A firm that lends legs to limb centres needs an above-knee prosthetic leg with a computer-controlled knee and a shock-absorbing foot. People wear one for some weeks, on trial or while their own is repaired, and then it goes to the next wearer. It gets dropped, rained on and charged by people who hardly know it.

The knee must stay firm in standing, yield smoothly when the wearer sits down, and swing freely in walking. A fault or flat battery must never let it collapse. Each wearer gets a socket made from a cast of the thigh. Knee and foot are reused, and a technician refits them in one visit with one hand key. Strength is to be proved to ISO 10328.

The maker assembles and tests in house. It has machining, sheet metal, casting, moulding, composites, heat treatment and electronics available, its own or bought in.

| Need | Target or limit |
|---|---|
| Yearly volume | 1,500 |
| Wearer | up to 150 kg |
| Knee moment resisted | 100 N m, from straight to seated (90°) |
| Knee bend | at least 110° |
| Width over knee and shin | at most 80 mm |
| Knee axis above sole | 560 ± 5 mm for the first wearer, changeable |
| Links to the centres' stock | 34 mm tube; trade pyramids, 16.5 mm across the top, 14° flanks, 24 mm dome radius |
| Alignment | at least 6° each way, at thigh and ankle |
| Shoe | 280 mm long inside, sole sloping 7° |
| Shock and twist taken up | at least 12 mm, and 8° each way |
| Running time | 24 h per charge |
| Weather | IP22 |
| Mass | 3.2 kg |
| Making cost | at most €2,500; comes before mass |

## Design

**1. What one step does to the leg**

A 150 kg wearer puts about 1,500 N on it. With that load on the forefoot, 146 mm ahead of the shin's axis, the ankle carries 1,500 × 0.146 = 219 N m. The knee must resist 100 N m. These three loads size nearly everything.

**2. Resist the knee, don't drive it**

Sitting down through 90° in 1.5 s against 100 N m means absorbing about 105 W. A motor that holds this moment also draws current whenever the wearer stands with a bent knee. A friction brake on a 24 mm radius, at a coefficient of 0.3, needs 100 / (0.3 × 0.024) = 13.9 kN of squeeze, and its grip changes with wear. A hydraulic damper holds on shut valves and needs power only to set them. The wearer's hip swings the leg.

**3. Keep the damper off dead centre**

The damper stands behind the knee axis and pivots 147 mm below it. A rod pin level with the axis would reach dead centre at 89°, just as the wearer sits. I set it 19 mm behind and 17 mm above the axis, which moves dead centre to 131°, past the flexion stop at 124°.

- The lever is 17.3 mm with the knee straight, so the rod carries 100 / 0.0173 = 5.8 kN.
- On a 22 mm bore (380 mm²) that is 152 bar. An 18 mm bore would need 228 bar, above the relief valve's 200.
- The 3 mm barrel wall sees 15.5 MPa × 11 / 3 = 57 MPa, about tripled to 171 at a drilled port; 7075 yields near 500.
- The price is a short lever in deep flexion: 3.6 mm at 124°.

**4. Valves that stay where they are put**

Flexion and extension each get a rotary spool, so a parked valve needs no holding current as a solenoid would. The return spring asked for below will leave this true of the flexion valve only when it is shut. Opposed ports cancel side load, and both spool ends see accumulator pressure, so there is hardly any thrust. What remains is seal drag: I allow 5 N on the 4 mm stem, or 0.010 N m, to be measured. Each 10 mm gearmotor gives 0.5 mN m × 64 × 0.72 = 0.023 N m and turns the spool 90° in 0.1 s.

The rod displaces 43 mm × 78.5 mm² = 3.4 ml, which a spring-loaded accumulator takes up. On a fault the valves park at stance resistance, if their motors still run. A 0.47 F capacitor does this if the cell drops out.

**5. A frame for the loan pool**

The frame carries knee, damper, electronics and tube. A carbon shell is lighter but needs hand lay-up for every piece. A billet of about 64 × 91 × 254 mm weighs 4 kg, nearly all of it turned into chips. The cost limit decides for a gravity die casting in A356-T6, with 3 mm walls and gussets at the damper's pivots.

The milled 7075 knee head turns with its hollow 12 mm axle in two needle bearings. At the extension stop these share 5.8 + 1.5 = 7.3 kN. The axle sees about 190 MPa (3.65 kN × 7 mm on 136 mm³); it is hardened 100Cr6 because the needles run on it. Each damper pivot's bush sees 2.9 kN / (8 × 6.9 mm) = 52.5 MPa, under the 140 MPa or so that bronze-backed PTFE bushes are rated for in very slow motion; their wear is to be tested.

**6. Refit with one key**

Pyramids and receivers are hardened stainless 420. Titanium would be lighter, but cost comes first. The receivers' M8 set screws, the tube clamp and the socket's pinch screw all take a 4 mm key. The socket adapter turns on an M36 × 1.5 thread, so knee rotation is set separately from tilt.

The tube is 7075, 34 mm across, held over 65 mm in the frame's neck. Its lower wall is 1.75 mm and sees 219 N m / 1,360 mm³ = 161 MPa. Inside its lower end the ankle receiver narrows to a 27 × 19 mm waist at 150 MPa. That strains it enough for gauges to read the ankle moment. The load alone gives only 1,500 N / 289 mm² = 5.2 MPa, so whether they read it clear of drift and bending is to be tested; if not, the waist needs a thinner wall against drift, and the two gauges a calibration against bending.

**7. Hold a plastic socket without losing preload**

The socket is polypropylene, drawn over the wearer's cast. Bolts through plastic slacken as it creeps. So the adapter's square key passes through the floor and a metal anchor bolts straight onto it. The anchor fills the socket's conical end and spreads the moment. A silicone liner with three lips holds by suction.

**8. A foot that slides under a toe load**

A steel shaft slides and turns in the foot housing against one elastomer ring. Its bushes stand 65 mm apart, so 219 N m puts 3.4 kN on each. At a friction coefficient of 0.1 that resists with 0.67 kN, well under the 1.5 kN load. At 29 mm apart it would jam. A cross pin in two windows limits the twist.

Carbon leaves would save roughly 400 g. Spring-tempered 42CrMo4 is cut, rolled and milled from plate, and serves the cost limit. The forefoot leaf tapers from 7.94 to 2.4 mm. At its front bolt holes it sees 1,500 N × 134 mm / 366 mm³ = 550 MPa. A rubber wedge takes heel strike to the housing.

**9. Power and leads, all inside**

One 3.7 V, 1.2 Ah cell charges through a coil in the calf pad, so no contacts lie open to rain. The main board sits at the upper front, and a magnet in the axle's end gives the knee angle. Motor leads loop near the damper's pivot, where it rocks less than 9°. The load sensor's lead runs through a rubber seal into the tube.

**Making, at 1,500 a year**

- Frame: cast round a sand core, so bosses and ribs needn't be cut from solid; bearing seats and neck are then milled.
- Covers, caps, charging pad and base spring: injection moulded. Open edges lean 4° where the tool halves shut on each other.
- Knee head, cylinder and clamp band: milled from 7075.
- Pins, pyramids, receivers, rod, sleeves and spools: turned, hardened, and ground where they run or fit.
- Tube, gland, pistons, anchor: turned.
- Leaves: laser cut, rolled, drilled, tempered; only the forefoot leaf is milled to a taper.
- Liner, neck seal, heel wedge: pressed. Elastomer ring: foamed. Foot shell: cast polyurethane.
- Bought: bearings, bushes, seals, gearmotors, relief valve, cell, coil, gauges, suction valve, screws.

**Assembly and service**

1. Build the damper: check valves, spools, accumulator, piston, gland, motors. Fill it with its accumulator held back by a threaded rod, then fit the cover.
2. Bond bearing and pivot inserts into the frame; fit neck seal, cell, boards, pad and flexion stop.
3. Pin the head to the rod, lower both in, plug in the motors and screw in the pivot pins.
4. Push in the axle, lock it, and snap on the caps and top cover.
5. Plug in the tube and clamp it.
6. Fit foot and socket, and align.

Between wearers step 6 is repeated. If the height changes, so is step 5, with a tube of another length that brings its own ankle receiver and gauges.

**Check against the brief**

The changes named below are not yet in the model that follows. Those to the socket floor, forefoot leaf, flexion valve, cell and load sensor hold up its release.

- Wearer 150 kg, ISO 10328: missed at the socket floor, the rest to be tested. The leaf's fatigue margin is thin. So is the socket floor's corner, estimated at 28 MPa where polypropylene yields near 33. That is only 33 / 28 = 1.18 times the load, and the standard tests well beyond it. Floor and forefoot leaf must be thicker, sized on its test forces, which adds mass.
- 100 N m to 90°: met. It holds to 104° at the relief pressure, then fades to 27 N m at 124°, so deep kneeling is only lightly damped.
- Knee bend: met, 124°.
- Width: met, 71 mm over the axis caps.
- Axis height: met, 399 + 108 + 56 = 563 mm.
- Tube, pyramids, one key: met. A plain stock tube can be clamped too, but has no load sensor. The software then keeps the valves at stance resistance, as it can't tell standing from swing, so free swing is missed on such a tube. To mend that, load must be sensed outside the tube, say by gauges on the frame's neck.
- Alignment: met, 7°; the pyramid's edge then reaches 13.32 mm in a bore of 13.4 mm radius.
- Shoe: met, foot 272 mm long, sole at 7°.
- Shock and twist: travel met, 15 mm and 9° each way; the ring's stiffness is to be tested.
- 24 h: to be tested as modelled, missed once the flexion valve has its return spring. A new cell gives 4.4 Wh / 0.12 W = 37 h. A day of much walking takes more: 720 mAh for the boards, at 30 mA, and 133 mAh for 5,000 strides, each with four valve moves of 0.1 s at 0.24 A. A 1 Ah cell aged to 80% would fall short of these 853 mAh; the 1.2 Ah cell then still holds 960. Holding the flexion valve open against its return spring will take some 70 mAh more, at 0.1 A for 0.5 s of swing a stride. At stance resistance the valve is partly open and must be held too: about 0.7 s a stride takes another 97 mAh. That makes 1,020 mAh, and each hour of standing adds 100. On a plain stock tube, with no load sensed outside it and the valve so always at stance resistance, holding alone would take 2,400 mAh in 24 h. So the cell must be larger still, sized together with the spring and the stronger motor.
- IP22: to be tested.
- Firm standing, smooth sitting, free swing: not shown. The spools' leakage when shut and the oil's drag when open must be worked out, then tried on wearers.
- Loan use: drops, charging by newcomers and a refit in one visit are all to be tried. A magnet centres the charger; a full charge takes at least 1.2 Ah / 0.2 A = 6 h, and longer with a larger cell.
- No collapse on a fault: missed. Parking is to be tested, but if a motor or lead dies in swing, the flexion valve stays open and the knee can collapse. A return spring must shut it, which locks the knee against bending; whether it turns a dead motor's gears back before the next step is to be tested. Spring and seals then take over 2 × 0.010 = 0.020 N m of the motor's 0.023, so the motor must be stronger, and it draws current while the valve is open.
- Mass: missed, about 3.7 kg estimated, through the steel leaves and links, and the changes above add to that. Carbon leaves would still leave at least 3.7 − 0.4 = 3.3 kg, at a higher cost: will the buyer accept the heavier leg?
- Cost: not costed; parts and labour must be priced against the €2,500 before release. The cast frame, steel leaves and steel links serve it.

design.py (build123d, millimetres) builds the pieces and their assembly, and ends with product, the parts list, where each made piece names the folder of its shop programs. Its other words: bodies: what moves as one, the first standing still; joins: how the copies of a body hold; joints: a tree, each at 0 in the pose drawn; holds_by: the pair that keeps a setting, or hand, or load; stops: copies that meet at the end of a range; loops: pins that close a linkage; springs: their two ends; order: each copy with the way it comes from, and how far; show: about six seconds of the product at work; stands: false if it is held, hung or bolted down; mounted: what a wall, door or bench holds; carries: the load of its use; yearly: how many are made in a year; spec: the ratings, loads, sizes and flows of such a product; turn: leaves its place by turning; drives: what moves each axis; harnesses: wires and cables with their ends, holds and runs, cut to length. Part 1 of 4:

FILE: design.py
"""Right above-knee prosthesis: socket, microprocessor knee with a hydraulic damper, sensor tube and shock-absorbing foot."""
import functools
import math

from build123d import *

# The shin's coordinates start on the knee axis: x to the wearer's left, y backward, z up the shin.
LEAN, BEND = 30, 78
KNEE_RANGE, SHOCK_TRAVEL, TWIST_RANGE, VALVE_RANGE = 124, 15, 9, 90
RUN, BOND, PRESS, TIGHT = 0.04, 0.05, 0.03, 0.04  # on diameter: running play, glue gap, and two grades of interference
LEAD = 0.4  # lead-in chamfer
SHUT_OFF = 4  # the open edges of mouldings lean so much, where cavity and core shut on each other

# Frame. Rows: z, half width, front, back, y of the widest line, fullness of front and back
FRAME_ROWS = [
    (-240, 20.3, -20.3, 20.3, 0, 2, 2), (-225, 20.3, -20.3, 20.3, 0, 2, 2), (-212, 20.3, -20.3, 20.3, 0, 2, 2),
    (-200, 20.8, -20.5, 20.8, 0, 2, 2.1), (-185, 23, -22, 23.8, 1, 2.05, 2.3), (-167, 26.3, -25, 31, 3, 2.1, 2.6),
    (-147, 29.6, -27.8, 39.5, 5, 2.15, 2.7), (-128, 31.5, -29.2, 45, 7, 2.15, 2.7), (-112, 32, -30, 46.6, 8, 2.15, 2.7),
    (-95, 31.4, -31.2, 46, 8, 2.2, 2.7), (-75, 29.6, -33.6, 45, 6, 2.25, 2.8), (-52, 28.5, -38, 44, 3, 2.4, 3),
    (-28, 29.6, -42.7, 44, 0, 2.55, 3), (-9, 31.2, -44.6, 44, 0, 2.7, 3), (4, 31.5, -43.5, 44, 0, 2.75, 3),
    (13, 31.1, -41.4, 44, 0, 2.75, 3), (22, 29.8, -38, 44, 0, 2.7, 3)]
FRAME_WALL = 3
NECK_CORE_ROWS = [(-260, 16, -16, 16, 0, 2, 2), (-225, 16, -16, 16, 0, 2, 2),
                  (-201, 16, -16, 16, 0, 2, 2), (-185, 19.4, -18.6, 20, 1, 2.05, 2.3)]
NECK_END, NECK_D = -235, 40
BAND_PLAY, TUBE_PLAY = 0.1, 0.06  # band and tube slide by hand on the neck, which is machined outside and in
CHEEK_R, TOP_SLOPE, CHEEK_END = 19.5, 5, -25  # the rim's arc round the knee axis, and the angles at which it ends
OPENING = [(12.6, -24), (11, -35), (12.6, -46), (19, -59), (30, -76), (37.5, -88), (42, -95.5), (47, -98), (54, -98.5)]  # rear edge: y, z
RIM_R = 1.5  # the rim's outer edge is rounded all the way
CHEEK_IN, CHEEK_BOSS_D, CAP_SEAT = 24.5, 37.6, 29.3
BUTTRESS_Y, BUTTRESS_W, BUTTRESS_L, BUTTRESS_T = -8, 28, 40, 6  # each cheek's boss runs on down the rear rim, and fades into the wall
PIVOT_Y, PIVOT_Z, PIVOT_SEAT = 3, -147, 28.5
PIVOT_BOSS_D, PIVOT_BOSS_IN, GUSSET_W, GUSSET_L = 23, 22, 7, 48  # the gussets take the pivot pins' overhang
SEAT_RIB_W, SEAT_RIB_R, SEAT_RIB_END = 5, 14.2, -187  # the ribs hold the tube's end all round, so it carries the moment past the slit
SEAT_RIBS = {-166: (0, 180, 270), -169: (45, 135)}  # their tops and angles: the damper swings over the rear pair
DRAIN_D, DRAIN_DEPTH = 3, 1
SLIT_W, FORK_Z, FORK_W, TIP_X, TIP_Z, TIP_D, CROTCH_R = 2.4, -211.5, 3.2, 7, -207.5, 5, 6
BOARD_Y, BOARD_SCREW_Z, BOARD_BOSS_D, BOARD_TAP_DEPTH = -31, (3, -26), 6, 5.5
STOP_W, STOP_TOP, STOP_END, STOP_LEDGE_X, STOP_PAD_X, STOP_RELIEF = 45, -19.5, -31, 18.8, 2.3, 0.4
CELL_Y, CELL_Z, CELL_TILT, CELL, TAPE = -23.4, -124, 3.5, (30, 48, 8), (16, 44, 1)

# Knee axis
AXLE_D, AXLE_BORE, AXLE_L, FLAT_DEPTH, FLAT_W = 12, 8, 61, 0.5, 7
NEEDLE_D, NEEDLE_W, NEEDLE_GRIP = 16, 10, 0.025  # HK1210, in an R6 seat as for light metal
INSERT_D, FLANGE_D, FLANGE_IN, INSERT_END = 24, 36, 21.5, 32.2
WASHER_D, WASHER_T, WASHER_SINK = 26, 1.5, 1.15  # the head has 0.3 of end play between the bearings
MAGNET_D, MAGNET_T, MAGNET_FACE = 6, 2.5, 30  # 1.4 from the angle sensor
CAP_D, CAP_H, CAP_WALL, NOSE_D, NOSE_Y, LEAD_HOLE_D = 28, 6.2, 1.25, 10, -21, 7
BEAD, BEAD_Z = 1, 1.8  # the caps' snap beads, on diameter

# Knee head; its coordinates are the shin's when the knee is straight
HEAD_R, HEAD_SIDE_R, HEAD_W, DECK_Z = 24, 19.5, 42, 15
DOME_Z, PLINTH_D = 10, 36  # the dome's centre stands above the knee axis, so the receiver tilts clear of the rod's eye
PIN_Y, PIN_Z, PIN_D, PIN_BORE = 19, 17, 10, 5  # so high that the damper stays short of dead centre at full flexion
PIN_LUG_R, PIN_LUG_END, PIN_SCREW_SEAT, PIN_SCREW_SEAT_D = 8, 31, 30, 6
LUG_END, LUG_UNDER, LUG_R, LUG_ROOT_R, HEAD_BEVEL = 36, -6, 10, 6.4, 0.8
SLOT_W, SLOT_FLOOR, SLOT_STEP, SLOT_TOP, SLOT_R = 16, 13.5, 18.5, 25.5, 3.4
EYE_POCKET_FLOOR, EYE_POCKET_TOP, EYE_POCKET_H = 10.5, 24, 16.5  # room for the rod's eye in the slot's floor
ROD_GROOVE_D, ROD_GROOVE_SLOPE, ROD_GROOVE_PLAY = 12.7, 7, 0.3  # and for the rod, with the knee hard on its extension stop
AXLE_SCREW_X, PIN_SCREW_X = 11, 14.5
POCKET_D, POCKET_R, POCKET_ANGLES = 6, 14.6, (205, 255, 285)  # lightening holes

# Modular pyramid and receiver, from the centre of their dome
DOME_R, PYRAMID_D, PYRAMID_AF, FLANK = 24, 19, 16.5, 14
PYRAMID_ROOT, PYRAMID_TOP, PYRAMID_ROOT_R = 22.3, 32.5, 2.4
COLLAR_D, COLLAR_Z, COLLAR_PLAY = 22, 19, 0.4
STUB_D, STUB_END, STUB_FLOOR, STUB_BORE, STUB_ROOF = 18, -9 - DOME_Z, -10 - DOME_Z, 11, 12  # the knee axle runs through the pyramid's shank
RECEIVER_Z, RECEIVER_D, SET_SCREW_Z = 18, 40, 28.5
RECEIVER_BORE, RECEIVER_EAVES, RECEIVER_ROOF = 26.8, 31.5, 34.5  # room for 7 degrees of tilt each way

# Damper, from its pivot: z up the rod, y backward
BORE, ROD_D, CYLINDER_D, CYLINDER_TOP, CYLINDER_END = 22, 10, 28, 103.5, -20
FLOOR_Z, GLAND_D, GLAND_Z, GLAND_H = 31, 24, 88, 17.5  # the gland is screwed in, M24 x 1, until its flange seats on the neck
GLAND_THREAD, GLAND_TAP_Z, GLAND_DRILL_Z, GLAND_SPANNER_R = (7.5, 13.2), 94, 92.5, 9.2
BLOCK_Z, BLOCK_TOP, LOBE_R = 9, 46, 9.5
RIB_W, RIB_Y, RIB_TOP, RIB_ROOT_R = 7.6, 23, 93, 7.3
BASE_D, EAR_SPAN, EAR_W, EAR_END, EAR_ROOT_R = 25, 40, 15, -9, 7.5
STORE_D, STORE_TOP, STORE_FACE, END_CAP_Z = 20, 21, 15.8, -17  # accumulator, its piston with the knee straight
STORE_H, STORE_BOSS_H, STORE_CROWN, STORE_SEAL_Z = 8, 2.2, 3.5, -2
STORE_TAP_DEPTH = 3  # M3 for the filling rod, which holds the piston at STORE_FACE until the filling screw is in
END_CAP_T, POST_D, POST_BORE, POST_H = 2, 11.6, 9, 14  # 0.9 ml of spare oil, and room for 0.8 ml more when it is hot
END_CLIP = (21, 1)  # DIN 472 for a bore of 20: groove diameter, thickness
SEAL_RAMP = 20  # ISO 3601-2: O-rings are led in at this angle, at the accumulator's mouth, behind its circlip's groove and at the valve seats' steps
VALVE_X, VALVE_Y, SLEEVE_D, SLEEVE_Z, SLEEVE_L, SPOOL_D, STEM_D = 10.2, 19.5, 11, 12, 28, 7, 4
LOW_Z, HIGH_Z, UPPER_PORT_Z, PORT_D, FLUTE_W, FLUTE_DEPTH = 19.5, 33, 85.7, 2.1, 2.4, 1.5
SLEEVE_LANDS = [(10, 0, 2), (10.5, 5.3, 14.25), (SLEEVE_D, 18.8, 25.4)]  # diameter, start, seal: stepped, so no seal scrapes a port
SPOOL_PLAY, SPOOL_GROOVES = 0.01, (1.4, 2.7, 4, 23.6, 24.8, 26)  # each spool is ground to its own sleeve
STEM_SEAL_Z, BLOCK_SEAL_Z, TANG_W, TANG_H, TANG_PLAY = 1.7, 4.1, 1.5, 2.5, 0.01  # the motor's tang is a push fit in the spool
NOTCH_W, NOTCH_DEPTH, NOTCH_SWEEP = 0.4, 0.8, 65  # a metering notch trails each flute, and spreads the stance resistance over 45 degrees
DOG_FLAT, DOG_FLAT_ANGLE = 2.4, 27  # the spool's four stop flats: from its axis, and from the flutes
DOG_W, DOG_H, DOG_BORE, DOG_ANGLE = 1.6, 0.8, 5.8, 90 + VALVE_RANGE / 2  # the stop block keys the sleeve to the motor plate and ends the spool's turn
MOUTH_D, MOUTH_ANGLE = 11.8, 52  # the valve seats' lead-in opens wider than the seals
RELIEF_D, RELIEF_L, RELIEF_Y = 5.5, 7.5, -7.5
GALLERY_Y, GALLERY_D, GALLERY_END, WAY_D, PLUG_D, PLUG_L, BIG_PLUG_D, FILLING_TAP_DEPTH = 16.5, 3.5, 59, 3, 4, 3.6, 7, 8.5
CHECK_D, CHECK_H, CHECK_FLOOR, CHECK_BORE, CHECK_IN, CHECK_OUT, CHECK_OUT_L = 6.5, 8.5, 1.2, 5.3, 3.3, 4.5, 2
CHECK_THREAD, CHECK_PITCH, CHECK_THREAD_L, CHECK_TAP_Z, CHECK_SLOT_DEPTH = 7, 0.5, 5, 27.5, 0.6  # the seats are screwed in, M7 x 0.5, onto their shoulders
BIG_PLUG_BORE = BIG_PLUG_D + 0.07  # the tap passes it untouched, and the plug is spread to it
BALL_D, BALL_LIFT, BLADE_T, BLADE_H, BLADE_TIP_W = 4, 1.4, 0.76, 1.3, 2.4  # the ball lifts to its stop, and the oil passes outside the spring
PLATE_T, PLATE_TAP_DEPTH, PLATE_SCREWS = 3.42, 5.8, [(-14.3, 11), (14.3, 11), (0, 26)]
MOTOR_D, MOTOR_L, MOTOR_NOSE_D, MOTOR_NOSE_L = 10, 27, 7, 2.5
MOTOR_NOSE_AF, MOTOR_CLOCK = 6.2, 25  # a set screw on a flat of its nose turns each motor's lead to the open side of the cover
HOOD_W, HOOD_WALL, HOOD_FRONT, HOOD_BACK, HOOD_Z, HOOD_TOP, HOOD_R, HOOD_SCREW_Z = 34, 1.5, 8, 30.5, 52, 98, 62, 33
HOOD_ARC_Z, HOOD_SHOULDER_R, HOOD_CORNER_R = 65, 10, 9  # where the cover's back curves in; its round corners clear the frame's rear rim
TONGUE_W, TONGUE_END = 14, 5  # the cover's tongue, and how far it reaches past its screw
THERMISTOR, THERMISTOR_Z, THERMISTOR_ANGLE = (3, 6, 1.6), 80, 185  # on the barrel, round from its left side
RIDGE_W, RIDGE_FOOT, RIDGE_HEAD = 12, (28.5, 79), (25.5, 95.5)  # the raised rib on the cover's back: y, z
EYE_D, EYE_RIM_D, EYE_ROOT_R, EYE_W, EYE_BORE, EYE_THREAD, EYE_L, EYE_AF, EYE_FLAT_H = 19, 16, 3, 12, 12, 7, 14, 8, 5
ROD_SHOULDER, PISTON_H, BUMPER_D, BUMPER_T = 78.8, 10, 15.5, 2
GLIDE_T, GLIDE_W, PISTON_SEAL_Z, WEAR_T, WEAR_W, WEAR_Z, WEAR_GAP = 1.1, 2, -3.5, 1.55, 2.5, -8.5, 2  # PTFE rings, so that no metal rubs
ROD_SEAL_Z, GLAND_SEAL_Z, WIPER_D, WIPER_H, ROD_BUSH_D, ROD_BUSH_L = 8.3, 2.6, 14, 3, 12, 6
JOURNAL_D, BUSH_D, BUSH_L = 8, 10, 8
RING_D, RING_BODY_D, RING_IN, RING_OUT, PIVOT_HEAD_D, PIVOT_HEAD_H, PIVOT_CAP_D = 17, 13, 20.1, 30, 12, 1.7, 13.6
BACKING_D, BACKING_SEAT = 21, 23  # the insert's flange inside the frame

# Boards and their covers
BOARD_W, BOARD_TOP, BOARD_END, BOARD_T, SENSOR_T = 35, 11, -40, 1, 0.8
LID_H, LID_WALL, SIDE_PLUG_Z, SIDE_PLUG_W, SIDE_PLUG_ROOM = 5.2, 1.2, -14, 9, 5.6
TOP_ROWS = [(0, 29.8, -38, 38, 0, 2.7, 2.7), (1.8, 28.8, -37, 37, 0, 2.7, 2.7), (3.4, 26, -34.2, 34, 0, 2.6, 2.6),
            (4.5, 20, -28.5, 28, 0, 2.4, 2.4), (5, 12, -18, 18, 0, 2, 2)]
TOP_CUT_R, TOP_END, HOOK_Y, HOOK_W, LEDGE_H = 22.5, -9, -17.5, 4, 6  # hooks
PEG_X, PEG_Y, PEG_D, PEG_L = 26.8, -12.5, 2.5, 3  # they locate the top cover in the rim
LED_X, LED_Y, CLIP_RISE = 8, -28.5, 1.7
PAD_Y, PAD_Z, PAD_TILT, PAD_SCREW_GAP, PAD_WALL, WINDOW_D = 34.5, -166.5, 23, 40.6, 1.5, 28
COIL = (10, 26, 1.6)  # bore, outside, thickness
PAD_ROWS = [(0, 17, 5), (-0.4, 18, 5.8), (-1.2, 18.7, 6.3), (-8.5, 21.4, 6.7)]  # depth, radius of the disc and of the ends

# Clamp and tube
BAND_D, BAND_H, BAND_Z, BAND_BACK, BAND_BACK_W = 44, 18, -223, 30, 32
BARREL_D, BARREL_X, BARREL_Y, BARREL_FLAT = 8, 10.5, 24.3, 3
TUBE_D, TUBE_WALL, TUBE_SHOWN, TUBE_HELD, SPIGOT_D = 34, 2.25, 122, 65, 30.5
SEAL_Z, SEAL_H, COVE_D, COVE_Z, COVE_R = 38, 4, 32.6, 35.5, 1.5
GAUGE_D, GAUGE_BORE, GAUGE_Z, GAUGE_HOLE_D, WAIST_R = 27, 19, 49, 4, 4
SPIGOT_Z, SPIGOT_TOP, SPIGOT_LAND, SPIGOT_RELIEF, SPIGOT_BORE, LOAD_SCREW_X = 56, 106, 13, 26, 21, 12.5
BUNG_D, BUNG_T, BUNG_SKIRT, BUNG_HOLE, BUNG_HOLE_D = 30.5, 1, 4, (5, -10.5), 1.5  # the seal in the tube's mouth

# Foot unit, from the centre of its dome
SHAFT_D, SHAFT_BORE, SHAFT_END, CROSS_PIN_D, CROSS_PIN_L, CROSS_PIN_Z = 22, 17, -92.5, 6, 35, -62
CROWN_TOP, CROWN_D, HUB_D = 14, 48, 28
CUSHION_TOP, CUSHION_Z, CUSHION_WAIST, CUSHION_D, CUSHION_BORE, CUSHION_SQUEEZE = 5, -17, -7, 62, 30, 0.6
STUD_D, STUD_H, STUD_R, STUDS, STUD_HOLE_DEPTH = 7, 3, 19, 8, 37
HOUSING_D, HOUSING_RIM_D, HOUSING_STEP, HOUSING_FOOT_D, HOUSING_END = 51, 52, -57, 44, -108
GUIDE_D, GUIDE_L, GUIDE_END, BOLT_R, SLEEVE_OUT, SLEEVE_WALL = 25, 10, -92, 17, 47, 2
FOOT_TAP_DEPTH = 13
HOUSING_WAIST_D, HOUSING_WAIST = 36, (-89, -60.5)  # under the dust sleeve

# Foot, from the sole under the shin's axis; in the shoe
HEEL_PITCH = 7  # the sole slopes to suit the shoe's heel
ANKLE_HEIGHT, SHELL_WALL, BASE_T, TOE_END, SPLIT_W, SPLIT = 164, 2.5, 4, -156, 6.5, (-143, -92)
SHELL_ROWS = [  # as the frame's, with the slant of the line of the toes
    (0, 39, -170, 58, -118, 3.2, 2.9, 0.25), (3, 43, -175, 62, -120, 3.2, 2.9, 0.25), (11, 46, -179, 66, -122, 3.2, 3, 0.25),
    (20, 44.5, -175, 67, -116, 3, 3.1, 0.25), (28, 40.5, -159, 66, -92, 2.6, 3.1, 0.22), (36, 37.5, -133, 64, -60, 2.4, 3, 0.16),
    (46, 35, -105, 61, -32, 2.3, 2.8, 0.08), (58, 33.5, -78, 57, -12, 2.3, 2.6, 0), (67, 32.5, -64, 55, -6, 2.4, 2.6, 0),
    (74, 32, -58, 54, -4, 2.4, 2.6, 0)]
TOES = [(27.5, -205, 13), (7, -202, 9.5), (-8.5, -196, 9), (-22.5, -188, 8.5), (-34.5, -176, 8)]  # x, tip, radius
TOE_L, TOE_RISE = 44, 5
SHELL_DRAIN_D, SHELL_DRAINS = 5, [(0, -120), (0, 0)]  # under the base spring's slot and its arch
TOE_SCREWS, HEEL_SCREWS, HEEL_END = [(-13, -146), (13, -146)], [(-7, 42.5), (7, 42.5)], 51
BUTT_L, RAIL_W, BASE_CORNER, BUTT_R = 5, 4, 16, 1.2  # the leaves' ends butt in pockets of the base spring, whose rails carry their thrust past the screws
GATE_RELIEF = (12, 2, 8)  # room in the foot shell for the vestige of the base spring's gate
BASE_UNDER = [(-128, 0), (-105, 1.8), (5, 1.8), (30, 0)]  # the base spring from the side, y and z: its middle is thin, to bend with the leaves
BASE_RAILS = [(-142, 9), (-111, BASE_T), (-14, BASE_T), (36, 10)]
BASE_RELIEF = [(-144, BASE_T - 2 * BUTT_R), (-130, BASE_T), (26, BASE_T), (40, BASE_T - 2 * BUTT_R)]  # the round groove at the foot of each butt runs out here
FORE_T, TOE_T, MIDDLE_T, HEEL_T, LEAF_W, HEEL_W, TOE_W = 7.94, 2.4, 2.28, 2.66, 48, 38, 54
LEAF_START, LEAF_FLAT, LEAF_R, LEAF_SLOPE, TOE_R, LAP, LAP_FREE = 22, 39, 64, 31, 64, 22, 2
TAIL_R = HOUSING_FOOT_D / 2  # the forefoot leaf's tail follows the housing
HEEL_R, HEEL_LAND_R, HEEL_SLOPE, WEDGE_BACK = 32, 25, 36, 21
MIDDLE_R, LEAF_PAD, LEAF_PAD_HOLE = 50, (36, 20, 3), 7  # the attachment leaf curves away under a rubber pad, so no steel rubs on the forefoot leaf
TAPER = [(0, FORE_T), (11, 6.3), (28, 5.5), (57, 5.1), (77, 3.8), (100, TOE_T)]  # per cent of the forefoot leaf's free length, and its thickness: fuller at the bolts and at the split's end
LAP_BOLT_X, FLARE, LEAF_CORNER, LEAF_END_R, HEEL_CUP_Y, TOE_CUP_Y, CUP_LIP = 10, 22, 5, 11, 38, -143, 3

# Thigh, in the knee head's coordinates
THIGH_D, THIGH_SHOULDER, THIGH_THREAD, THIGH_TOP = 40, 48 - DOME_Z, 36, 62 - DOME_Z  # the receiver, from the centre of its dome; M36 x 1.5 socket thread
ADAPTER_D, ADAPTER_GROOVE_D, ADAPTER_GROOVES = 42, 39.6, [(67, 70), (76, 78)]
ADAPTER_RELIEF, ADAPTER_ROOF = (62.5, 65.5), 74
PINCH_Z, PINCH_H, PINCH_X, PINCH_W, PINCH_END, PINCH_ROOT_R, PINCH_SLIT_TOP = 54.5, 11, 22, 16, 27, 6, 72  # the clamp that sets the knee's rotation
KEY_W, KEY_R, KEY_PLAY, BOLT_SQUARE = 29, 6, 0.2, 18  # the adapter's square key passes through the socket's floor, and the anchor is bolted to it
SOCKET_Z, SOCKET_WALL, LINER_WALL, END_D, END_FLARE, END_CORNER = 84, 4.8, 2, 42, 25, 3  # the socket's end is a true cone
ANCHOR_TOP, ANCHOR_T, ANCHOR_WALL, BEDDING = 116, 5, 2.2, 0.15  # the anchor fills that cone, and takes the moment up to where the socket is wide
VENT_D, VENT_L, VENT_NEAR = 16, 5, (44, 0, 126)  # the valve stands on the inner side, where a hand reaches it
CONE_TOP, ABDUCTION, ABDUCTION_BLEND = 122, 12, 12  # above its cone the socket leans inward, as a short residual limb stands
SOCKET_ROWS = [  # the cast of the thigh; it flares to a brim just below the ischium
    *[(z, r, -r, r, 0, 2, 2) for z in (SOCKET_Z, ANCHOR_TOP, CONE_TOP) for r in [END_D / 2 + (z - SOCKET_Z) * math.tan(math.radians(END_FLARE))]],
    (142, 45, -51, 42, -4, 2, 2), (168, 50, -66, 41, -12, 2, 2), (208, 55, -85, 36, -24, 2.1, 2), (250, 60, -102, 30, -37, 2.2, 2),
    (278, 63, -113, 26, -45, 2.2, 2), (293, 64, -119, 25, -49, 2.2, 2), (305, 66, -125, 28, -52, 2.2, 2), (311, 68, -129, 31, -53, 2.2, 2)]
LIP_Z, LIP_PITCH, LIP_W, LIP_SQUEEZE, LINER_WAIST, LINER_WAIST_L = 195, 9, 3.5, 0.9, 2.2, 90  # three lips on a waist of the liner seal the suction
BRIM_R = 1.4
LINER_END = [(0, 13), (5, 20), (14, 27), (24, 32), (36, 38)]  # rise and radius
LINER_TOP, BRIM_FROM, BRIM_SLANT = 270, 140, 12  # the brim rises toward the outer side


def sin(degrees):
    return math.sin(math.radians(degrees))


def cos(degrees):
    return math.cos(math.radians(degrees))


def tan(degrees):
    return math.tan(math.radians(degrees))


def leg(hypotenuse, side):
    return math.sqrt(hypotenuse ** 2 - side ** 2)


def damper_at(bend):
    """Distance between the damper's pins, and its backward tilt."""
    y = PIN_Y * cos(bend) + PIN_Z * sin(bend) - PIVOT_Y
    z = PIN_Z * cos(bend) - PIN_Y * sin(bend) - PIVOT_Z
    return math.hypot(y, z), math.degrees(math.atan2(y, z))


DAMPER_L, DAMPER_TILT = damper_at(BEND)
LONGEST = damper_at(0)[0]
STORE_NOW = STORE_FACE - (LONGEST - DAMPER_L) * (ROD_D / STORE_D) ** 2
STORE_SPRING = dict(wire=1.5, outer=16, active_coils=5, free_length=38, fitted_length=round(STORE_NOW - STORE_CROWN - END_CAP_Z - END_CAP_T, 2))
RAMP_L, RAMP_STARTS = (END_CLIP[0] - STORE_D) / 2 / tan(SEAL_RAMP), (CYLINDER_END, END_CAP_Z + 0.1)
SEAT_STEP = (SLEEVE_LANDS[1][0] - SLEEVE_LANDS[0][0]) / 2
BALL_Z = STORE_TOP + CHECK_FLOOR + leg(BALL_D / 2, CHECK_IN / 2)
BLADE_Z = STORE_TOP + CHECK_H - BLADE_H
CHECK_SPRING = dict(wire=0.2, outer=3.2, active_coils=4, free_length=5, fitted_length=round(BLADE_Z - BALL_Z - leg(BALL_D / 2, 1.4), 2))
ROOT_CENTRE = Vector(PYRAMID_AF / 2 - (PYRAMID_TOP - PYRAMID_ROOT - PYRAMID_ROOT_R) * tan(FLANK) + PYRAMID_ROOT_R / cos(FLANK), PYRAMID_ROOT + PYRAMID_ROOT_R)
FLANK_FOOT = ROOT_CENTRE + Vector(-cos(FLANK), sin(FLANK)) * PYRAMID_ROOT_R  # x and z where a pyramid's flank runs into its root radius
TUBE_END, TUBE_TOP, TUBE_L, TUBE_BORE = NECK_END - TUBE_SHOWN, NECK_END + TUBE_HELD, TUBE_SHOWN + TUBE_HELD, TUBE_D - 2 * TUBE_WALL
ANKLE_Z = TUBE_END - SEAL_Z - SEAL_H
WINDOW_W = round(CROSS_PIN_L * sin(TWIST_RANGE) + CROSS_PIN_D * cos(TWIST_RANGE), 1)
WINDOW_H, WINDOW_R = CROSS_PIN_D + SHOCK_TRAVEL + 0.5, CROSS_PIN_D / 2 - 0.1
STOP_Y, STOP_Z = BOARD_Y + BOARD_T + LID_H, (STOP_TOP + STOP_END) / 2
LUG_AT_STOP = Vector(LUG_END - LUG_R, LUG_UNDER + LUG_R).rotate(Axis.Z, -KNEE_RANGE)  # y and z of the centre of the lugs' round
LEAF_Z, BASE_TOP = ANKLE_HEIGHT + HOUSING_END, SHELL_WALL + BASE_T
SIDES = (1, -1)
UP = (Align.CENTER, Align.CENTER, Align.MIN)
DOWN = (Align.CENTER, Align.CENTER, Align.MAX)
PAD_PLANE = Plane((0, PAD_Y, PAD_Z), x_dir=(-1, 0, 0), z_dir=(0, cos(PAD_TILT), -sin(PAD_TILT)))
CELL_PLANE = Plane((0, CELL_Y, CELL_Z), x_dir=(-1, 0, 0), z_dir=(0, cos(CELL_TILT), sin(CELL_TILT)))
RIM_PLANE = Plane.XY.rotated((TOP_SLOPE, 0, 0)).offset(CHEEK_R)
MOUNT = Plane((0, 0, LEAF_Z), x_dir=(1, 0, 0), z_dir=(0, sin(HEEL_PITCH), cos(HEEL_PITCH)))  # where the housing stands on the leaves
STOP_SCREW = (0, BOARD_SCREW_Z[1] - STOP_Z, 3.5)  # the mouth of its countersink
PAD_SCREWS = [(0, side * PAD_SCREW_GAP / 2) for side in SIDES]
VALVES = [(-VALVE_X, VALVE_Y), (VALVE_X, VALVE_Y)]  # flexion, extension
MOTOR_FLATS = [Plane((*place, PLATE_T / 2), z_dir=(-side * cos(MOTOR_CLOCK), sin(MOTOR_CLOCK), 0)).offset(MOTOR_NOSE_AF / 2) for place, side in zip(VALVES, SIDES)]
PEGS = [(side * PEG_X, PEG_Y) for side in SIDES]
CHECKS = [(0, 0), (0, GALLERY_Y)]  # into the lower and the upper chamber
SPANNER_HOLES = [Plane((0, side * 6.7, -PISTON_H), z_dir=(0, 0, -1)) for side in SIDES]
GLAND_HOLES = [Plane((side * GLAND_SPANNER_R, 0, GLAND_H)) for side in SIDES]
FOOT_BOLTS = [(BOLT_R * cos(a), BOLT_R * sin(a)) for a in range(45, 360, 90)]
STUD_PLACES = [(STUD_R * cos(a), STUD_R * sin(a)) for a in range(0, 360, 360 // STUDS)]
SOCKET_BOLTS = [(a * BOLT_SQUARE / 2, b * BOLT_SQUARE / 2) for a in SIDES for b in SIDES]


# ---------------------------------------------------------------- sketches and lofts

def side_plane(side, x, y=0, z=0):
    """Faces outward on the left (1) or right (-1); its x points backward."""
    return Plane((side * x, y, z), x_dir=(0, 1, 0), z_dir=(side, 0, 0))


def rear_plane(y, z=0, x=0):
    """Faces backward; its y points up."""
    return Plane((x, y, z), x_dir=(-1, 0, 0), z_dir=(0, 1, 0))


def outline(*corners):
    """A face through corners (x, y) or (x, y, chamfer); a bare number between two corners is the radius of an arc."""
    spots = [c for c in corners if isinstance(c, tuple)]
    path, radius, k = [], 0, 0
    for corner in corners:
        if not isinstance(corner, tuple):
            radius = corner
            continue
        here = Vector(*corner[:2])
        ends = [here + (Vector(*spots[j % len(spots)][:2]) - here).normalized() * corner[2] for j in (k - 1, k + 1)] if corner[2:] else [here]
        path += [(end, radius) for end in ends]
        radius, k = 0, k + 1
    with BuildSketch() as sketch:
        with BuildLine():
            for (a, _), (b, radius) in zip(path, path[1:] + path[:1]):
                RadiusArc(a, b, radius) if radius else Line(a, b)
        make_face()
    return sketch.face()


def section(*corners):
    """Half section of a round piece about z, through corners (diameter, z)."""
    return Plane.XZ * outline(*[(c[0] / 2, *c[1:]) if isinstance(c, tuple) else c for c in corners])


def band(inner, outer, start, end):
    """Half section of a plain ring, bore or groove."""
    return section((inner, start), (outer, start), (outer, end), (inner, end))


def bush(inner, outer, length, edge=0.3):
    return section((inner, 0, edge), (outer, 0, edge), (outer, length, edge), (inner, length, edge))


def seal_groove(d, z, cord, inside=False, glide=0):
    """Groove that squeezes an O-ring by a fifth against diameter d, or against a glide ring so thick that runs on d."""
    root = d + (1 if inside else -1) * (1.6 * cord + 2 * glide)
    return band(*sorted((root, d - 1 if inside else d + 1)), z - 0.7 * cord, z + 0.7 * cord)


def hull(*circles):
    """The belt round circles (x, y, radius), given anticlockwise."""
    ways = [math.degrees(math.atan2(b[1] - a[1], b[0] - a[0]) - math.acos((a[2] - b[2]) / math.dist(a[:2], b[:2])))
            for a, b in zip(circles, circles[1:] + circles[:1])]
    on = lambda c, way: (c[0] + c[2] * cos(way), c[1] + c[2] * sin(way))
    with BuildSketch() as sketch:
        with BuildLine():
            for k, c in enumerate(circles):
                ThreePointArc(on(c, ways[k - 1]), on(c, ways[k - 1] + (ways[k] - ways[k - 1]) % 360 / 2), on(c, ways[k]))
                Line(on(c, ways[k]), on(circles[(k + 1) % len(circles)], ways[k]))
        make_face()
    return sketch.face()


def rim_point(row, angle):
    """The point of a row's outline at an angle from the back, by way of the left."""
    z, half, front, back, mid, full_front, full_back, *slant = row
    u, v = sin(angle), cos(angle)
    n, depth = (full_back, back - mid) if v > 0 else (full_front, mid - front)
    r = (abs(u) ** n + abs(v) ** n) ** (-1 / n)
    return Vector(half * u * r, mid + depth * v * r - sum(slant) * half * u * r * min(v * r, 0) ** 2, z)


def even(rows, count):
    """Rows at even steps, on curves that pass through the given ones and never overshoot them."""
    steps = [math.hypot(b[0] - a[0], max(abs(v - u) for u, v in zip(a[1:4], b[1:4]))) for a, b in zip(rows, rows[1:])]
    rates = [[(v - u) / h for u, v in zip(a, b)] for a, b, h in zip(rows, rows[1:], steps)]
    slopes = [rates[0], *([2 * p * q / (p + q) if p * q > 0 else 0 for p, q in zip(a, b)] for a, b in zip(rates, rates[1:])), rates[-1]]
    out = []
    for i in range(count):
        s, k = i * sum(steps) / (count - 1), 0
        while k < len(steps) - 1 and s > steps[k]:
            s, k = s - steps[k], k + 1
        t, h = s / steps[k], steps[k]
        out.append([(1 + 2 * t) * (1 - t) ** 2 * a + t * (1 - t) ** 2 * h * p + t * t * (3 - 2 * t) * b + t * t * (t - 1) * h * q
                    for a, b, p, q in zip(rows[k], rows[k + 1], slopes[k], slopes[k + 1])])
    return out


def inset(rows, wall):
    """The rows of the room inside a wall."""
    near = [(rows[max(k - 1, 0)], rows[min(k + 1, len(rows) - 1)]) for k in range(len(rows))]
    return [(r[0], *(r[i] + way * wall * math.hypot(1, (b[i] - a[i]) / (b[0] - a[0])) for i, way in ((1, -1), (2, 1), (3, -1))), *r[4:])
            for r, (a, b) in zip(rows, near)]


def loop(spots):
    return Wire([Edge.make_spline(spots, periodic=True, parameters=list(range(len(spots) + 1)))])


def rim(row, points=24):
    return [rim_point(row, k * 360 / points) for k in range(points)]


def skin(rows, count=0, points=24):
    """A smooth solid along z through the rows."""
    return Solid.make_loft([loop(rim(row, points)) for row in (even(rows, count) if count else rows)])


# ---------------------------------------------------------------- frame and its covers

@functools.cache
def frame_skin(wall=0):
    return skin(inset(FRAME_ROWS, wall), 30)


@functools.cache
def frame_room():
    rows = inset(FRAME_ROWS, FRAME_WALL)
    return skin([*NECK_CORE_ROWS, *rows[5:], (30, *rows[-1][1:])], 34)


def opening_sketch():
    """What is open above and behind the frame, seen from the side."""
    top, end = Vector(-sin(TOP_SLOPE), cos(TOP_SLOPE)) * CHEEK_R, Vector(cos(CHEEK_END), sin(CHEEK_END)) * CHEEK_R
    front = top - Vector(cos(TOP_SLOPE), sin(TOP_SLOPE)) * 50
    with BuildSketch(Plane.YZ) as sketch:
        with BuildLine():
            RadiusArc(top, end, CHEEK_R)
            Spline(end, *OPENING, tangents=[(sin(CHEEK_END), -cos(CHEEK_END)), Vector(OPENING[-1]) - Vector(OPENING[-2])])
            Polyline(OPENING[-1], (OPENING[-1][0], 40), (front.X, 40), front, top)
        make_face()
    return sketch.sketch


@functools.cache
def frame_body():
    with BuildPart() as p:
        add(frame_skin())
        extrude(opening_sketch(), 50, both=True, mode=Mode.SUBTRACT)
        outside = max(p.faces(), key=lambda face: face.area)
        fillet([e for e in outside.edges() if e.bounding_box().min.Z > OPENING[-1][1] - 1], RIM_R)
    return p.part


def teardrop(grow=0):
    with BuildSketch() as sketch:
        Circle(CAP_D / 2 + grow)
        SlotCenterPoint((NOSE_Y / 2, 0), (NOSE_Y, 0), NOSE_D + 2 * grow)
        fillet(sketch.vertices().filter_by_position(Axis.X, -CAP_D / 2 - 1, -5), 12 - grow)
    return sketch.face()


def relief_sketch():
    """The neck's slit and the Y that ends it."""
    with BuildSketch() as sketch:
        with Locations((0, FORK_Z)):
            Rectangle(SLIT_W, FORK_Z - NECK_END + 2, align=DOWN[1:])
        for side in SIDES:
            SlotCenterPoint((side * TIP_X / 2, (FORK_Z + TIP_Z) / 2), (side * TIP_X, TIP_Z), FORK_W)
            with Locations((side * TIP_X, TIP_Z)):
                Circle(TIP_D / 2)
        fillet(sketch.vertices().sort_by_distance((0, TIP_Z))[0], CROTCH_R)
    return sketch.sketch


@functools.cache
def frame_hollow(stock=0):
    """The room in the frame, less the bosses, ledges, ribs and cell land that stand in it."""
    gusset = [(0, -GUSSET_L), (9, -GUSSET_L), (9, GUSSET_L), (0, PIVOT_BOSS_D / 2 + 1)]
    buttress = [(0, 0), (0, -BUTTRESS_L), (BUTTRESS_T, -2 * BUTTRESS_L), (BUTTRESS_T, 0)]
    with BuildPart() as p:
        add(frame_room())
        with Locations(rear_plane(BOARD_Y - 0.3, BOARD_END + 7.5)):  # room for the main board's lower corners
            Box(BOARD_W + 0.6, 16, LID_H, align=UP)
        with Locations(rear_plane(BOARD_Y + BOARD_T, SIDE_PLUG_Z)):  # and for its side plugs to go in
            Box(BOARD_W + 2 * SIDE_PLUG_ROOM, SIDE_PLUG_W - 2, LID_H, align=UP)
        for side in SIDES:
            with Locations(side_plane(side, CHEEK_IN - stock)):
                Cylinder(CHEEK_BOSS_D / 2, 10, align=UP, mode=Mode.SUBTRACT)
            extrude(rear_plane(BUTTRESS_Y) * outline(*[(side * (CHEEK_IN + x), z) for x, z in buttress]), BUTTRESS_W, dir=(0, 1, 0), mode=Mode.SUBTRACT)
            with Locations(side_plane(side, PIVOT_BOSS_IN, PIVOT_Y, PIVOT_Z)):
                Cone(PIVOT_BOSS_D / 2, PIVOT_BOSS_D / 2 + 2, 10, align=UP, mode=Mode.SUBTRACT)
            extrude(Plane.XZ.offset(-PIVOT_Y) * outline(*[(side * (PIVOT_BOSS_IN + x), PIVOT_Z + z) for x, z in gusset]), GUSSET_W / 2, both=True, mode=Mode.SUBTRACT)
            with Locations(RIM_PLANE * Pos(side * (CHEEK_IN - stock + 5), HOOK_Y + 3.5, -LEDGE_H)):
                Box(10, 3 * HOOK_W, LEDGE_H + 1, align=UP, mode=Mode.SUBTRACT)
            with Locations(rear_plane(STOP_Y, STOP_Z - 4, side * (STOP_LEDGE_X + 4))):
                Box(8, STOP_TOP - STOP_END + 8, 14, align=DOWN, mode=Mode.SUBTRACT)
        with Locations(*[rear_plane(BOARD_Y + stock, z) for z in BOARD_SCREW_Z]):
            Cylinder(BOARD_BOSS_D / 2, 16, align=DOWN, mode=Mode.SUBTRACT)
        for top, angles in SEAT_RIBS.items():
            with Locations(*[Rot(0, 0, angle) * Pos(SEAT_RIB_R + 8, 0, SEAT_RIB_END) for angle in angles]):
                Box(16, SEAT_RIB_W, top - SEAT_RIB_END, align=UP, mode=Mode.SUBTRACT)
        with Locations((0, TUBE_D / 2 + DRAIN_DEPTH, FORK_Z)):  # water runs round the tube under the ribs, and down this groove to the Y
            Box(DRAIN_D, 4, SEAT_RIB_END - FORK_Z, align=(Align.CENTER, Align.MAX, Align.MIN))
        with Locations(CELL_PLANE):
            Box(CELL[0] + 4, CELL[1], 8, align=DOWN, mode=Mode.SUBTRACT)
    return p.part


def make_frame():
    bore = TUBE_D + TUBE_PLAY
    with BuildPart() as p:
        add(frame_body())
        split(bisect_by=Plane.XY.offset(NECK_END))
        revolve(band(NECK_D, BAND_D, NECK_END, BAND_Z + BAND_H / 2), mode=Mode.SUBTRACT)  # the clamp band's seat
        add(frame_hollow(), mode=Mode.SUBTRACT)
        revolve(section((0, NECK_END), (bore + 1, NECK_END), (bore, NECK_END + 0.5), (bore, TUBE_TOP), (BUNG_D, TUBE_TOP), (BUNG_D, TUBE_TOP + BUNG_T),
                        (0, TUBE_TOP + BUNG_T)), mode=Mode.SUBTRACT)
        extrude(rear_plane(0) * relief_sketch(), NECK_D, dir=(0, 1, 0), mode=Mode.SUBTRACT)
        for side in SIDES:
            extrude(side_plane(side, CAP_SEAT) * teardrop(0.2), CAP_H, dir=(side, 0, 0), mode=Mode.SUBTRACT)
            with Locations(side_plane(side, PIVOT_SEAT, PIVOT_Y, PIVOT_Z)):
                Cylinder(RING_D / 2 + 0.25, 5, align=UP, mode=Mode.SUBTRACT)
            with Locations(side_plane(side, BACKING_SEAT, PIVOT_Y, PIVOT_Z)):
                Cylinder(BACKING_D / 2 + 0.1, 2, align=DOWN, mode=Mode.SUBTRACT)
        with Locations(RIM_PLANE), Locations(*PEGS):
            Hole(PEG_D / 2, PEG_L + 1)
        with Locations(side_plane(1, 0)):
            Hole(INSERT_D / 2)
        with Locations(side_plane(1, 0, PIVOT_Y, PIVOT_Z)):
            Hole(RING_BODY_D / 2)
        with Locations(side_plane(1, CAP_SEAT, NOSE_Y)):
            Hole(LEAD_HOLE_D / 2, 8)
        with Locations(PAD_PLANE):
            Hole(WINDOW_D / 2, 12)
            with Locations(*PAD_SCREWS):
                Hole(2.5 / 2, 9)
        with Locations(*[rear_plane(BOARD_Y, z) for z in BOARD_SCREW_Z]):
            Hole(2.5 / 2, BOARD_TAP_DEPTH)
            Hole(2.05 / 2, BOARD_TAP_DEPTH + 1.2)
    return p.part

def make_bearing_insert():
    flange, catch, length = CHEEK_IN - FLANGE_IN, CAP_SEAT + BEAD_Z - FLANGE_IN, INSERT_END - FLANGE_IN
    seat, lip = NEEDLE_D - NEEDLE_GRIP, NEEDLE_D - 1.5
    with BuildPart() as p:
        revolve(section((seat, 0, LEAD), (FLANGE_D, 0, LEAD), (FLANGE_D, flange, LEAD), (INSERT_D - BOND, flange), (INSERT_D - BOND, length, LEAD),
                        (lip, length), (lip, NEEDLE_W), (seat, NEEDLE_W)))
        revolve(band(INSERT_D - 0.6, INSERT_D, flange, flange + 1.1), mode=Mode.SUBTRACT)  # relief
        revolve(band(INSERT_D - BEAD - 0.1, INSERT_D, catch - 1.5, catch), mode=Mode.SUBTRACT)  # for the cap's bead
    return p.part


def make_axis_cap():
    bore, bead = INSERT_D - 0.1, INSERT_D - BEAD
    with BuildPart() as p:
        loft([teardrop(), Pos(0, 0, CAP_H) * teardrop(-0.2)], ruled=True)
        fillet(p.edges().group_by(Axis.Z)[-1], 1)
        revolve(section((0, 0), (INSERT_D + 0.5, 0), (bead, 1), (bead, BEAD_Z), (bore, BEAD_Z), (bore, CAP_H - CAP_WALL), (0, CAP_H - CAP_WALL)), mode=Mode.SUBTRACT)
        with BuildSketch():
            SlotCenterPoint((NOSE_Y / 2, 0), (NOSE_Y, 0), LEAD_HOLE_D + 0.3)
        extrude(amount=CAP_H - CAP_WALL, taper=2, mode=Mode.SUBTRACT)
        for d in (2.4, 11, 19):  # rings in the face
            revolve(section((d - 0.8, CAP_H), (d, CAP_H - 0.2), (d + 0.8, CAP_H)), mode=Mode.SUBTRACT)
    return p.part


def make_pivot_insert():  # a flanged nut inside the frame; it ends short of the outer seat, so the pin clamps the wall
    seat, length = BACKING_SEAT - RING_IN, PIVOT_SEAT - RING_IN - 0.3
    with BuildPart() as p:  # tapped M10 x 1
        revolve(section((10, 0), (BACKING_D, 0, 0.8), (BACKING_D, seat, 0.3), (RING_BODY_D - BOND, seat), (RING_BODY_D - BOND, length, LEAD), (10, length)))
        revolve(band(RING_BODY_D - 0.6, RING_BODY_D, seat, seat + 0.7), mode=Mode.SUBTRACT)  # relief
    return p.part


def make_pivot_pin():
    thread, seat = RING_OUT - RING_IN, PIVOT_SEAT - RING_OUT
    end = RING_OUT - EAR_SPAN / 2 + BUSH_L - 0.5
    with BuildPart() as p:  # M10 x 1
        revolve(section((0, -end), (JOURNAL_D - RUN, -end, 0.6), (JOURNAL_D - RUN, -thread), (10, 1 - thread),
                        (10, seat - 2), (8.6, seat - 2), (8.6, seat), (RING_D, seat), (RING_D, 0, 0.8),
                        (PIVOT_HEAD_D - BEAD, 0), (PIVOT_HEAD_D - BEAD, 0.8), (PIVOT_HEAD_D, 0.8), (PIVOT_HEAD_D, PIVOT_HEAD_H, 0.4), (0, PIVOT_HEAD_H)))
        with Locations((0, 0, PIVOT_HEAD_H)):
            Hole(2, 6)
        with BuildSketch(Plane.XY.offset(PIVOT_HEAD_H)):
            RegularPolygon(2, 6, major_radius=False)
        extrude(amount=-4, mode=Mode.SUBTRACT)
    return p.part


def make_pivot_cap():
    bead = PIVOT_HEAD_D + 0.02 - BEAD
    with BuildPart() as p:
        revolve(section((0, PIVOT_HEAD_H), (PIVOT_HEAD_D + 0.02, PIVOT_HEAD_H), (PIVOT_HEAD_D + 0.02, 0.8), (bead, 0.8), (bead, 0.1, 0.3),
                        (PIVOT_CAP_D, 0.1), (PIVOT_CAP_D - 0.1, 1.5), -1.4, (11, 2.7), -26, (1.5, 3.3), (0, 3.3)))
    return p.part


def top_dome():
    """The top cover's outside, on the plane of the frame's rim."""
    with BuildPart() as p:
        add(skin(TOP_ROWS, 12))
        with Locations((0, CHEEK_R * tan(TOP_SLOPE), -1)):
            Cone(TOP_CUT_R, TOP_CUT_R + 1, 7, align=UP, mode=Mode.SUBTRACT)
        extrude(Plane.YZ * outline((TOP_END, -1), (50, -1), (50, 6), (TOP_END - 18, 6), (TOP_END - 0.2, 1)), 40, both=True, mode=Mode.SUBTRACT)
    return p.part


def top_hollow():
    with BuildPart() as p:
        add(skin([(-1, 23, -35, 35, 0, 2.6, 2.6), (1, 22, -33.5, 33, 0, 2.6, 2.6), (2.6, 19, -29, 28, 0, 2.4, 2.4)], 6))
        with Locations((0, CHEEK_R * tan(TOP_SLOPE), -2)):
            Cone(TOP_CUT_R + 1.5, TOP_CUT_R + 2.5, 7, align=UP, mode=Mode.SUBTRACT)
    return p.part


def make_top_cover():
    arm = CHEEK_IN - 0.1
    with BuildPart() as p:
        add(top_dome())
        add(top_hollow(), mode=Mode.SUBTRACT)
        for side in SIDES:  # hooks under the frame's ledges; the slant at their root takes up the casting's scatter
            hook = [(arm - 1.2, 0.3), (arm - 0.8, -LEDGE_H - 2.2), (arm - 0.1, -LEDGE_H - 2.2), (arm + 0.8, -LEDGE_H - 0.7), (arm + 0.8, -LEDGE_H - 0.25),
                    (arm + 0.25, -LEDGE_H - 0.25), (arm - 0.05, 0.25 - LEDGE_H), (arm, 0.3)]
            extrude(Plane.XZ.offset(-HOOK_Y) * outline(*[(side * x, z) for x, z in hook]), HOOK_W / 2, both=True)
        with Locations(*PEGS):
            Cone(PEG_D / 2 - 0.15, PEG_D / 2 - 0.05, PEG_L, align=DOWN)
        with Locations((LED_X, LED_Y)):
            Hole(1)
    return p.part


def pad_body():
    with BuildPart() as p:
        loft([Pos(0, 0, z) * hull((0, 0, disc), (*PAD_SCREWS[0], end), (0, 0, disc), (*PAD_SCREWS[1], end)) for z, disc, end in PAD_ROWS], ruled=True)
    return p.part


def pad_pocket():
    with BuildPart() as p:
        for z, across, along in ((-PAD_WALL, 16.8, 15.5), (-9, 19.4, 16)):
            with BuildSketch(Plane.XY.offset(z)):
                Ellipse(across, along)
        loft()
    return p.part


def pad_marks():
    """The ring and dimple that centre the charger, and the two countersinks."""
    with BuildPart() as p:
        revolve(section((29, 0), (30, -0.3), (31, 0)))
        revolve(section((0, 0), (0, -0.3), (2.4, 0)))
        for place in PAD_SCREWS:
            revolve(Pos(*place) * section((0, 0), (5.3, 0), (5.2, -0.15), (2.7, -1.4), (2.7, -5), (0, -5)), Axis((*place, 0), (0, 0, 1)))
    return p.part


def pad_bed():
    return PAD_PLANE.to_local_coords(frame_skin())


def make_charging_pad():
    with BuildPart() as p:
        add(pad_body())
        for cutter in (pad_pocket(), pad_marks(), pad_bed()):
            add(cutter, mode=Mode.SUBTRACT)
    return p.part


def make_flexion_stop():
    with BuildPart() as p:
        Box(STOP_W, STOP_TOP - STOP_END, LUG_R, align=UP)
        with Locations(side_plane(1, 0, LUG_AT_STOP.Y - STOP_Z, LUG_AT_STOP.X - STOP_Y)):
            Cylinder(LUG_R + 0.05, STOP_W, mode=Mode.SUBTRACT)
        with Locations(*[(side * (STOP_PAD_X + STOP_LEDGE_X) / 2, 0) for side in SIDES]):  # it bridges the board's cover
            Box(STOP_LEDGE_X - STOP_PAD_X, STOP_W, STOP_RELIEF, align=UP, mode=Mode.SUBTRACT)
        with Locations(STOP_SCREW), Locations((0, 0, 3)):
            CounterSinkHole(2.7 / 2, 5.5 / 2 + 3, counter_sink_angle=90)
    return p.part


def make_main_board():
    with BuildPart() as p:
        with BuildSketch():
            with Locations((0, (BOARD_TOP + BOARD_END) / 2)):
                RectangleRounded(BOARD_W, BOARD_TOP - BOARD_END, 1)
        extrude(amount=BOARD_T)
        with Locations(*[(0, z) for z in BOARD_SCREW_Z]):
            Hole(2.7 / 2)
    return p.part


def lid_body(wall=0):
    with BuildPart() as p:
        with BuildSketch():
            with Locations((0, (BOARD_TOP + BOARD_END) / 2)):
                RectangleRounded(BOARD_W + 1.4 - 2 * wall, BOARD_TOP - BOARD_END + 1.4 - 2 * wall, 2 - wall)
        extrude(amount=LID_H - wall, taper=1)
    return p.part


def lid_wells():
    with BuildPart() as p:
        for z, mouth in zip(BOARD_SCREW_Z, ([(2.8, LID_H - 1.35), (5.3, LID_H - 0.1), (5.3, LID_H)], [(2.8, LID_H)])):  # the lower screw's head is in the flexion stop
            revolve(Pos(0, z) * section((0, 0), (2.7, 0), *mouth, (0, LID_H)), Axis((0, z, 0), (0, 0, 1)))
    return p.part


def lid_windows():
    """Ways for the plugs and the light."""
    with BuildPart() as p:
        with BuildSketch():
            with Locations((-LED_X, BOARD_TOP)):
                Rectangle(4, 4)
            with Locations((0, BOARD_END)):
                Rectangle(BOARD_W - 2.2, 4)
            with Locations(*[(side * BOARD_W / 2, SIDE_PLUG_Z) for side in SIDES]):
                Rectangle(4, SIDE_PLUG_W + 0.4)
        extrude(amount=LID_H - LID_WALL, taper=SHUT_OFF)
    return p.part


def make_board_cover():
    with BuildPart() as p:
        add(lid_body())
        add(lid_body(LID_WALL), mode=Mode.SUBTRACT)
        with Locations(*[(0, z) for z in BOARD_SCREW_Z]):
            Cone(2.5, 2.9, LID_H - LID_WALL, align=UP)
        add([lid_wells(), lid_windows()], mode=Mode.SUBTRACT)
    return p.part


def make_angle_board():  # its parts stand inside the insert's lip, and its solder joints in the room under the cap
    with BuildPart() as p:
        with BuildSketch() as sketch:
            Circle(INSERT_D / 2 - 0.5)
            SlotCenterPoint((NOSE_Y / 2, 0), (NOSE_Y, 0), LEAD_HOLE_D - 0.4)
            fillet(sketch.vertices().filter_by_position(Axis.X, -INSERT_D / 2, -5), 1)
        extrude(amount=SENSOR_T)
    return p.part


def make_cell_tape():
    with BuildPart() as p:
        with BuildSketch():
            RectangleRounded(*TAPE[:2], 2)
        extrude(amount=TAPE[2])
    return p.part


# ---------------------------------------------------------------- knee head

def head_sketch():
    """The head from the side, without its barrel and dome."""
    with BuildSketch() as sketch:
        with Locations((0, LUG_UNDER)):
            Rectangle(LUG_END - LUG_R, DECK_Z - LUG_UNDER, align=Align.MIN)
        add(hull((LUG_END - LUG_R, LUG_UNDER + LUG_R, LUG_R), (PIN_LUG_END - PIN_LUG_R, PIN_Z, PIN_LUG_R), (PIN_Y, PIN_Z, PIN_LUG_R)))
        fillet(sketch.vertices().sort_by_distance((PIN_Y - PIN_LUG_R, DECK_Z))[0], LUG_ROOT_R)
    return sketch.face()


def plinth_sketch():
    """The dome's plinth from above; it runs back into the lugs."""
    with BuildSketch() as sketch:
        Circle(PLINTH_D / 2)
        Rectangle(PLINTH_D, PIN_Y, align=UP[1:])
    return sketch.face()


ROD_GROOVE = Pos(0, PIN_Y, PIN_Z) * Rot(-ROD_GROOVE_SLOPE, 0, 0) * Pos(0, (ROD_GROOVE_D - ROD_D) / 2 - ROD_GROOVE_PLAY)


def cheek_sketch():
    """The head's flat side, inside its bevel."""
    with BuildSketch() as sketch:
        Circle(HEAD_SIDE_R)
        split(bisect_by=Plane.XZ.offset(-DECK_Z))
        add(head_sketch())
        fillet(sketch.vertices().sort_by_distance((HEAD_SIDE_R, LUG_UNDER))[0], LUG_ROOT_R)
        fillet(sketch.vertices().sort_by_distance((-HEAD_SIDE_R, DECK_Z))[0], 2 * HEAD_BEVEL)
        offset(amount=-HEAD_BEVEL)
    return sketch.face()


def make_knee_head():
    half = HEAD_W / 2
    with BuildPart() as p:
        with BuildSketch(Plane.XZ):
            with BuildLine():
                ThreePointArc((-half, HEAD_SIDE_R), (0, HEAD_R), (half, HEAD_SIDE_R))
                Polyline((half, HEAD_SIDE_R), (half, 0), (-half, 0), (-half, HEAD_SIDE_R))
            make_face()
        revolve(axis=Axis.X)
        split(bisect_by=Plane.XY.offset(DECK_Z), keep=Keep.BOTTOM)
        extrude(Plane.YZ * head_sketch(), half, both=True)
        fillet([e for e in p.edges() if abs(e.center().Z - LUG_UNDER) < 0.01 and e.geom_type != GeomType.LINE], LUG_ROOT_R)
        for side in SIDES:
            cheek = side_plane(1, side * half)
            add(cheek * Box(4 * HEAD_R, 4 * HEAD_R, 6 * HEAD_BEVEL, mode=Mode.PRIVATE)
                - extrude(cheek * cheek_sketch(), 4 * HEAD_BEVEL, dir=(-side, 0, 0), taper=-45, mode=Mode.PRIVATE), mode=Mode.SUBTRACT)
        extrude(Pos(0, 0, DECK_Z) * plinth_sketch(), PIN_Z + PIN_LUG_R - DECK_Z, dir=(0, 0, 1))
        revolve(Pos(0, 0, DOME_Z) * section((0, DECK_Z - DOME_Z), (PLINTH_D, DECK_Z - DOME_Z), (PLINTH_D, leg(DOME_R, PLINTH_D / 2)), -DOME_R,
                                            (COLLAR_D, leg(DOME_R, COLLAR_D / 2)), (COLLAR_D, COLLAR_Z), (0, COLLAR_Z)))
        with Locations((0, 0, DOME_Z + COLLAR_Z)):
            Hole(STUB_D / 2, COLLAR_Z - STUB_FLOOR)
        with Locations(rear_plane(SLOT_STEP)):
            Box(SLOT_W, 3 * HEAD_R, LUG_END, align=UP, mode=Mode.SUBTRACT)
        with BuildSketch(rear_plane(SLOT_FLOOR, SLOT_TOP)):
            RectangleRounded(SLOT_W, SLOT_TOP + HEAD_R, SLOT_R, align=DOWN[1:])
        extrude(amount=LUG_END, mode=Mode.SUBTRACT)
        with BuildSketch(rear_plane(EYE_POCKET_FLOOR, EYE_POCKET_TOP)):
            RectangleRounded(SLOT_W, EYE_POCKET_H, SLOT_R, align=DOWN[1:])
        extrude(amount=SLOT_FLOOR - EYE_POCKET_FLOOR, mode=Mode.SUBTRACT)
        with Locations(ROD_GROOVE):
            Cylinder(ROD_GROOVE_D / 2, 2 * HEAD_R, align=DOWN, mode=Mode.SUBTRACT)
        with Locations(Plane.YZ):
            Hole(AXLE_D / 2)
            with Locations((PIN_Y, PIN_Z)):
                Hole(PIN_D / 2)
            with Locations(*[(POCKET_R * cos(a), POCKET_R * sin(a)) for a in POCKET_ANGLES]):
                Hole(POCKET_D / 2)
        with Locations(*[side_plane(side, half) for side in SIDES]):
            Hole(WASHER_D / 2 + 0.1, WASHER_SINK)
        chamfer([e for e in p.edges().filter_by(GeomType.CIRCLE) if abs(e.center().X) > SLOT_W and round(2 * e.radius, 3) in (AXLE_D, PIN_D)], LEAD)
        with Locations(rear_plane(-HEAD_R, 0, AXLE_SCREW_X)):
            Hole(5 / 2, HEAD_R)
        with Locations(rear_plane(PIN_SCREW_SEAT, PIN_Z, PIN_SCREW_X)):
            Cylinder(PIN_SCREW_SEAT_D / 2, LUG_R, align=UP, mode=Mode.SUBTRACT)
            Hole(4 / 2, PIN_SCREW_SEAT - PIN_Y)
    return p.part


def flank_cutters():
    """What the four flanks and their root radii take off a pyramid's round blank."""
    cut = outline((FLANK_FOOT.X, FLANK_FOOT.Y), -PYRAMID_ROOT_R, (ROOT_CENTRE.X, PYRAMID_ROOT), (15, PYRAMID_ROOT),
                  (15, PYRAMID_TOP + 1), (PYRAMID_AF / 2 + tan(FLANK), PYRAMID_TOP + 1))
    with BuildPart() as p:
        for angle in range(0, 360, 90):
            extrude(Rot(0, 0, angle) * (Plane.XZ * cut), 15, both=True)
    return p.part


def pyramid_blank():
    shank, under_dome = STUB_D + TIGHT, lambda d: (d, leg(DOME_R - 0.05, d / 2))
    with BuildPart() as p:
        revolve(section((STUB_BORE, STUB_END), (shank, STUB_END, 0.8), (shank, COLLAR_Z), (COLLAR_D - COLLAR_PLAY, COLLAR_Z, 0.3), under_dome(COLLAR_D - COLLAR_PLAY),
                        under_dome(PYRAMID_D), (PYRAMID_D, PYRAMID_TOP, 0.6), (5, PYRAMID_TOP, 0.5), (5, STUB_ROOF), (STUB_BORE, STUB_ROOF)))
        revolve(band(STUB_D - 0.5, COLLAR_D, COLLAR_Z - 1.5, COLLAR_Z), mode=Mode.SUBTRACT)  # relief
    return p.part


def make_pyramid():
    with BuildPart() as p:
        add(pyramid_blank())
        add(flank_cutters(), mode=Mode.SUBTRACT)
        with Locations(side_plane(1, 0, 0, -DOME_Z)):  # the axle pins it, with its flanks square to the knee axis
            Hole(AXLE_D / 2 + 0.05)
    return p.part
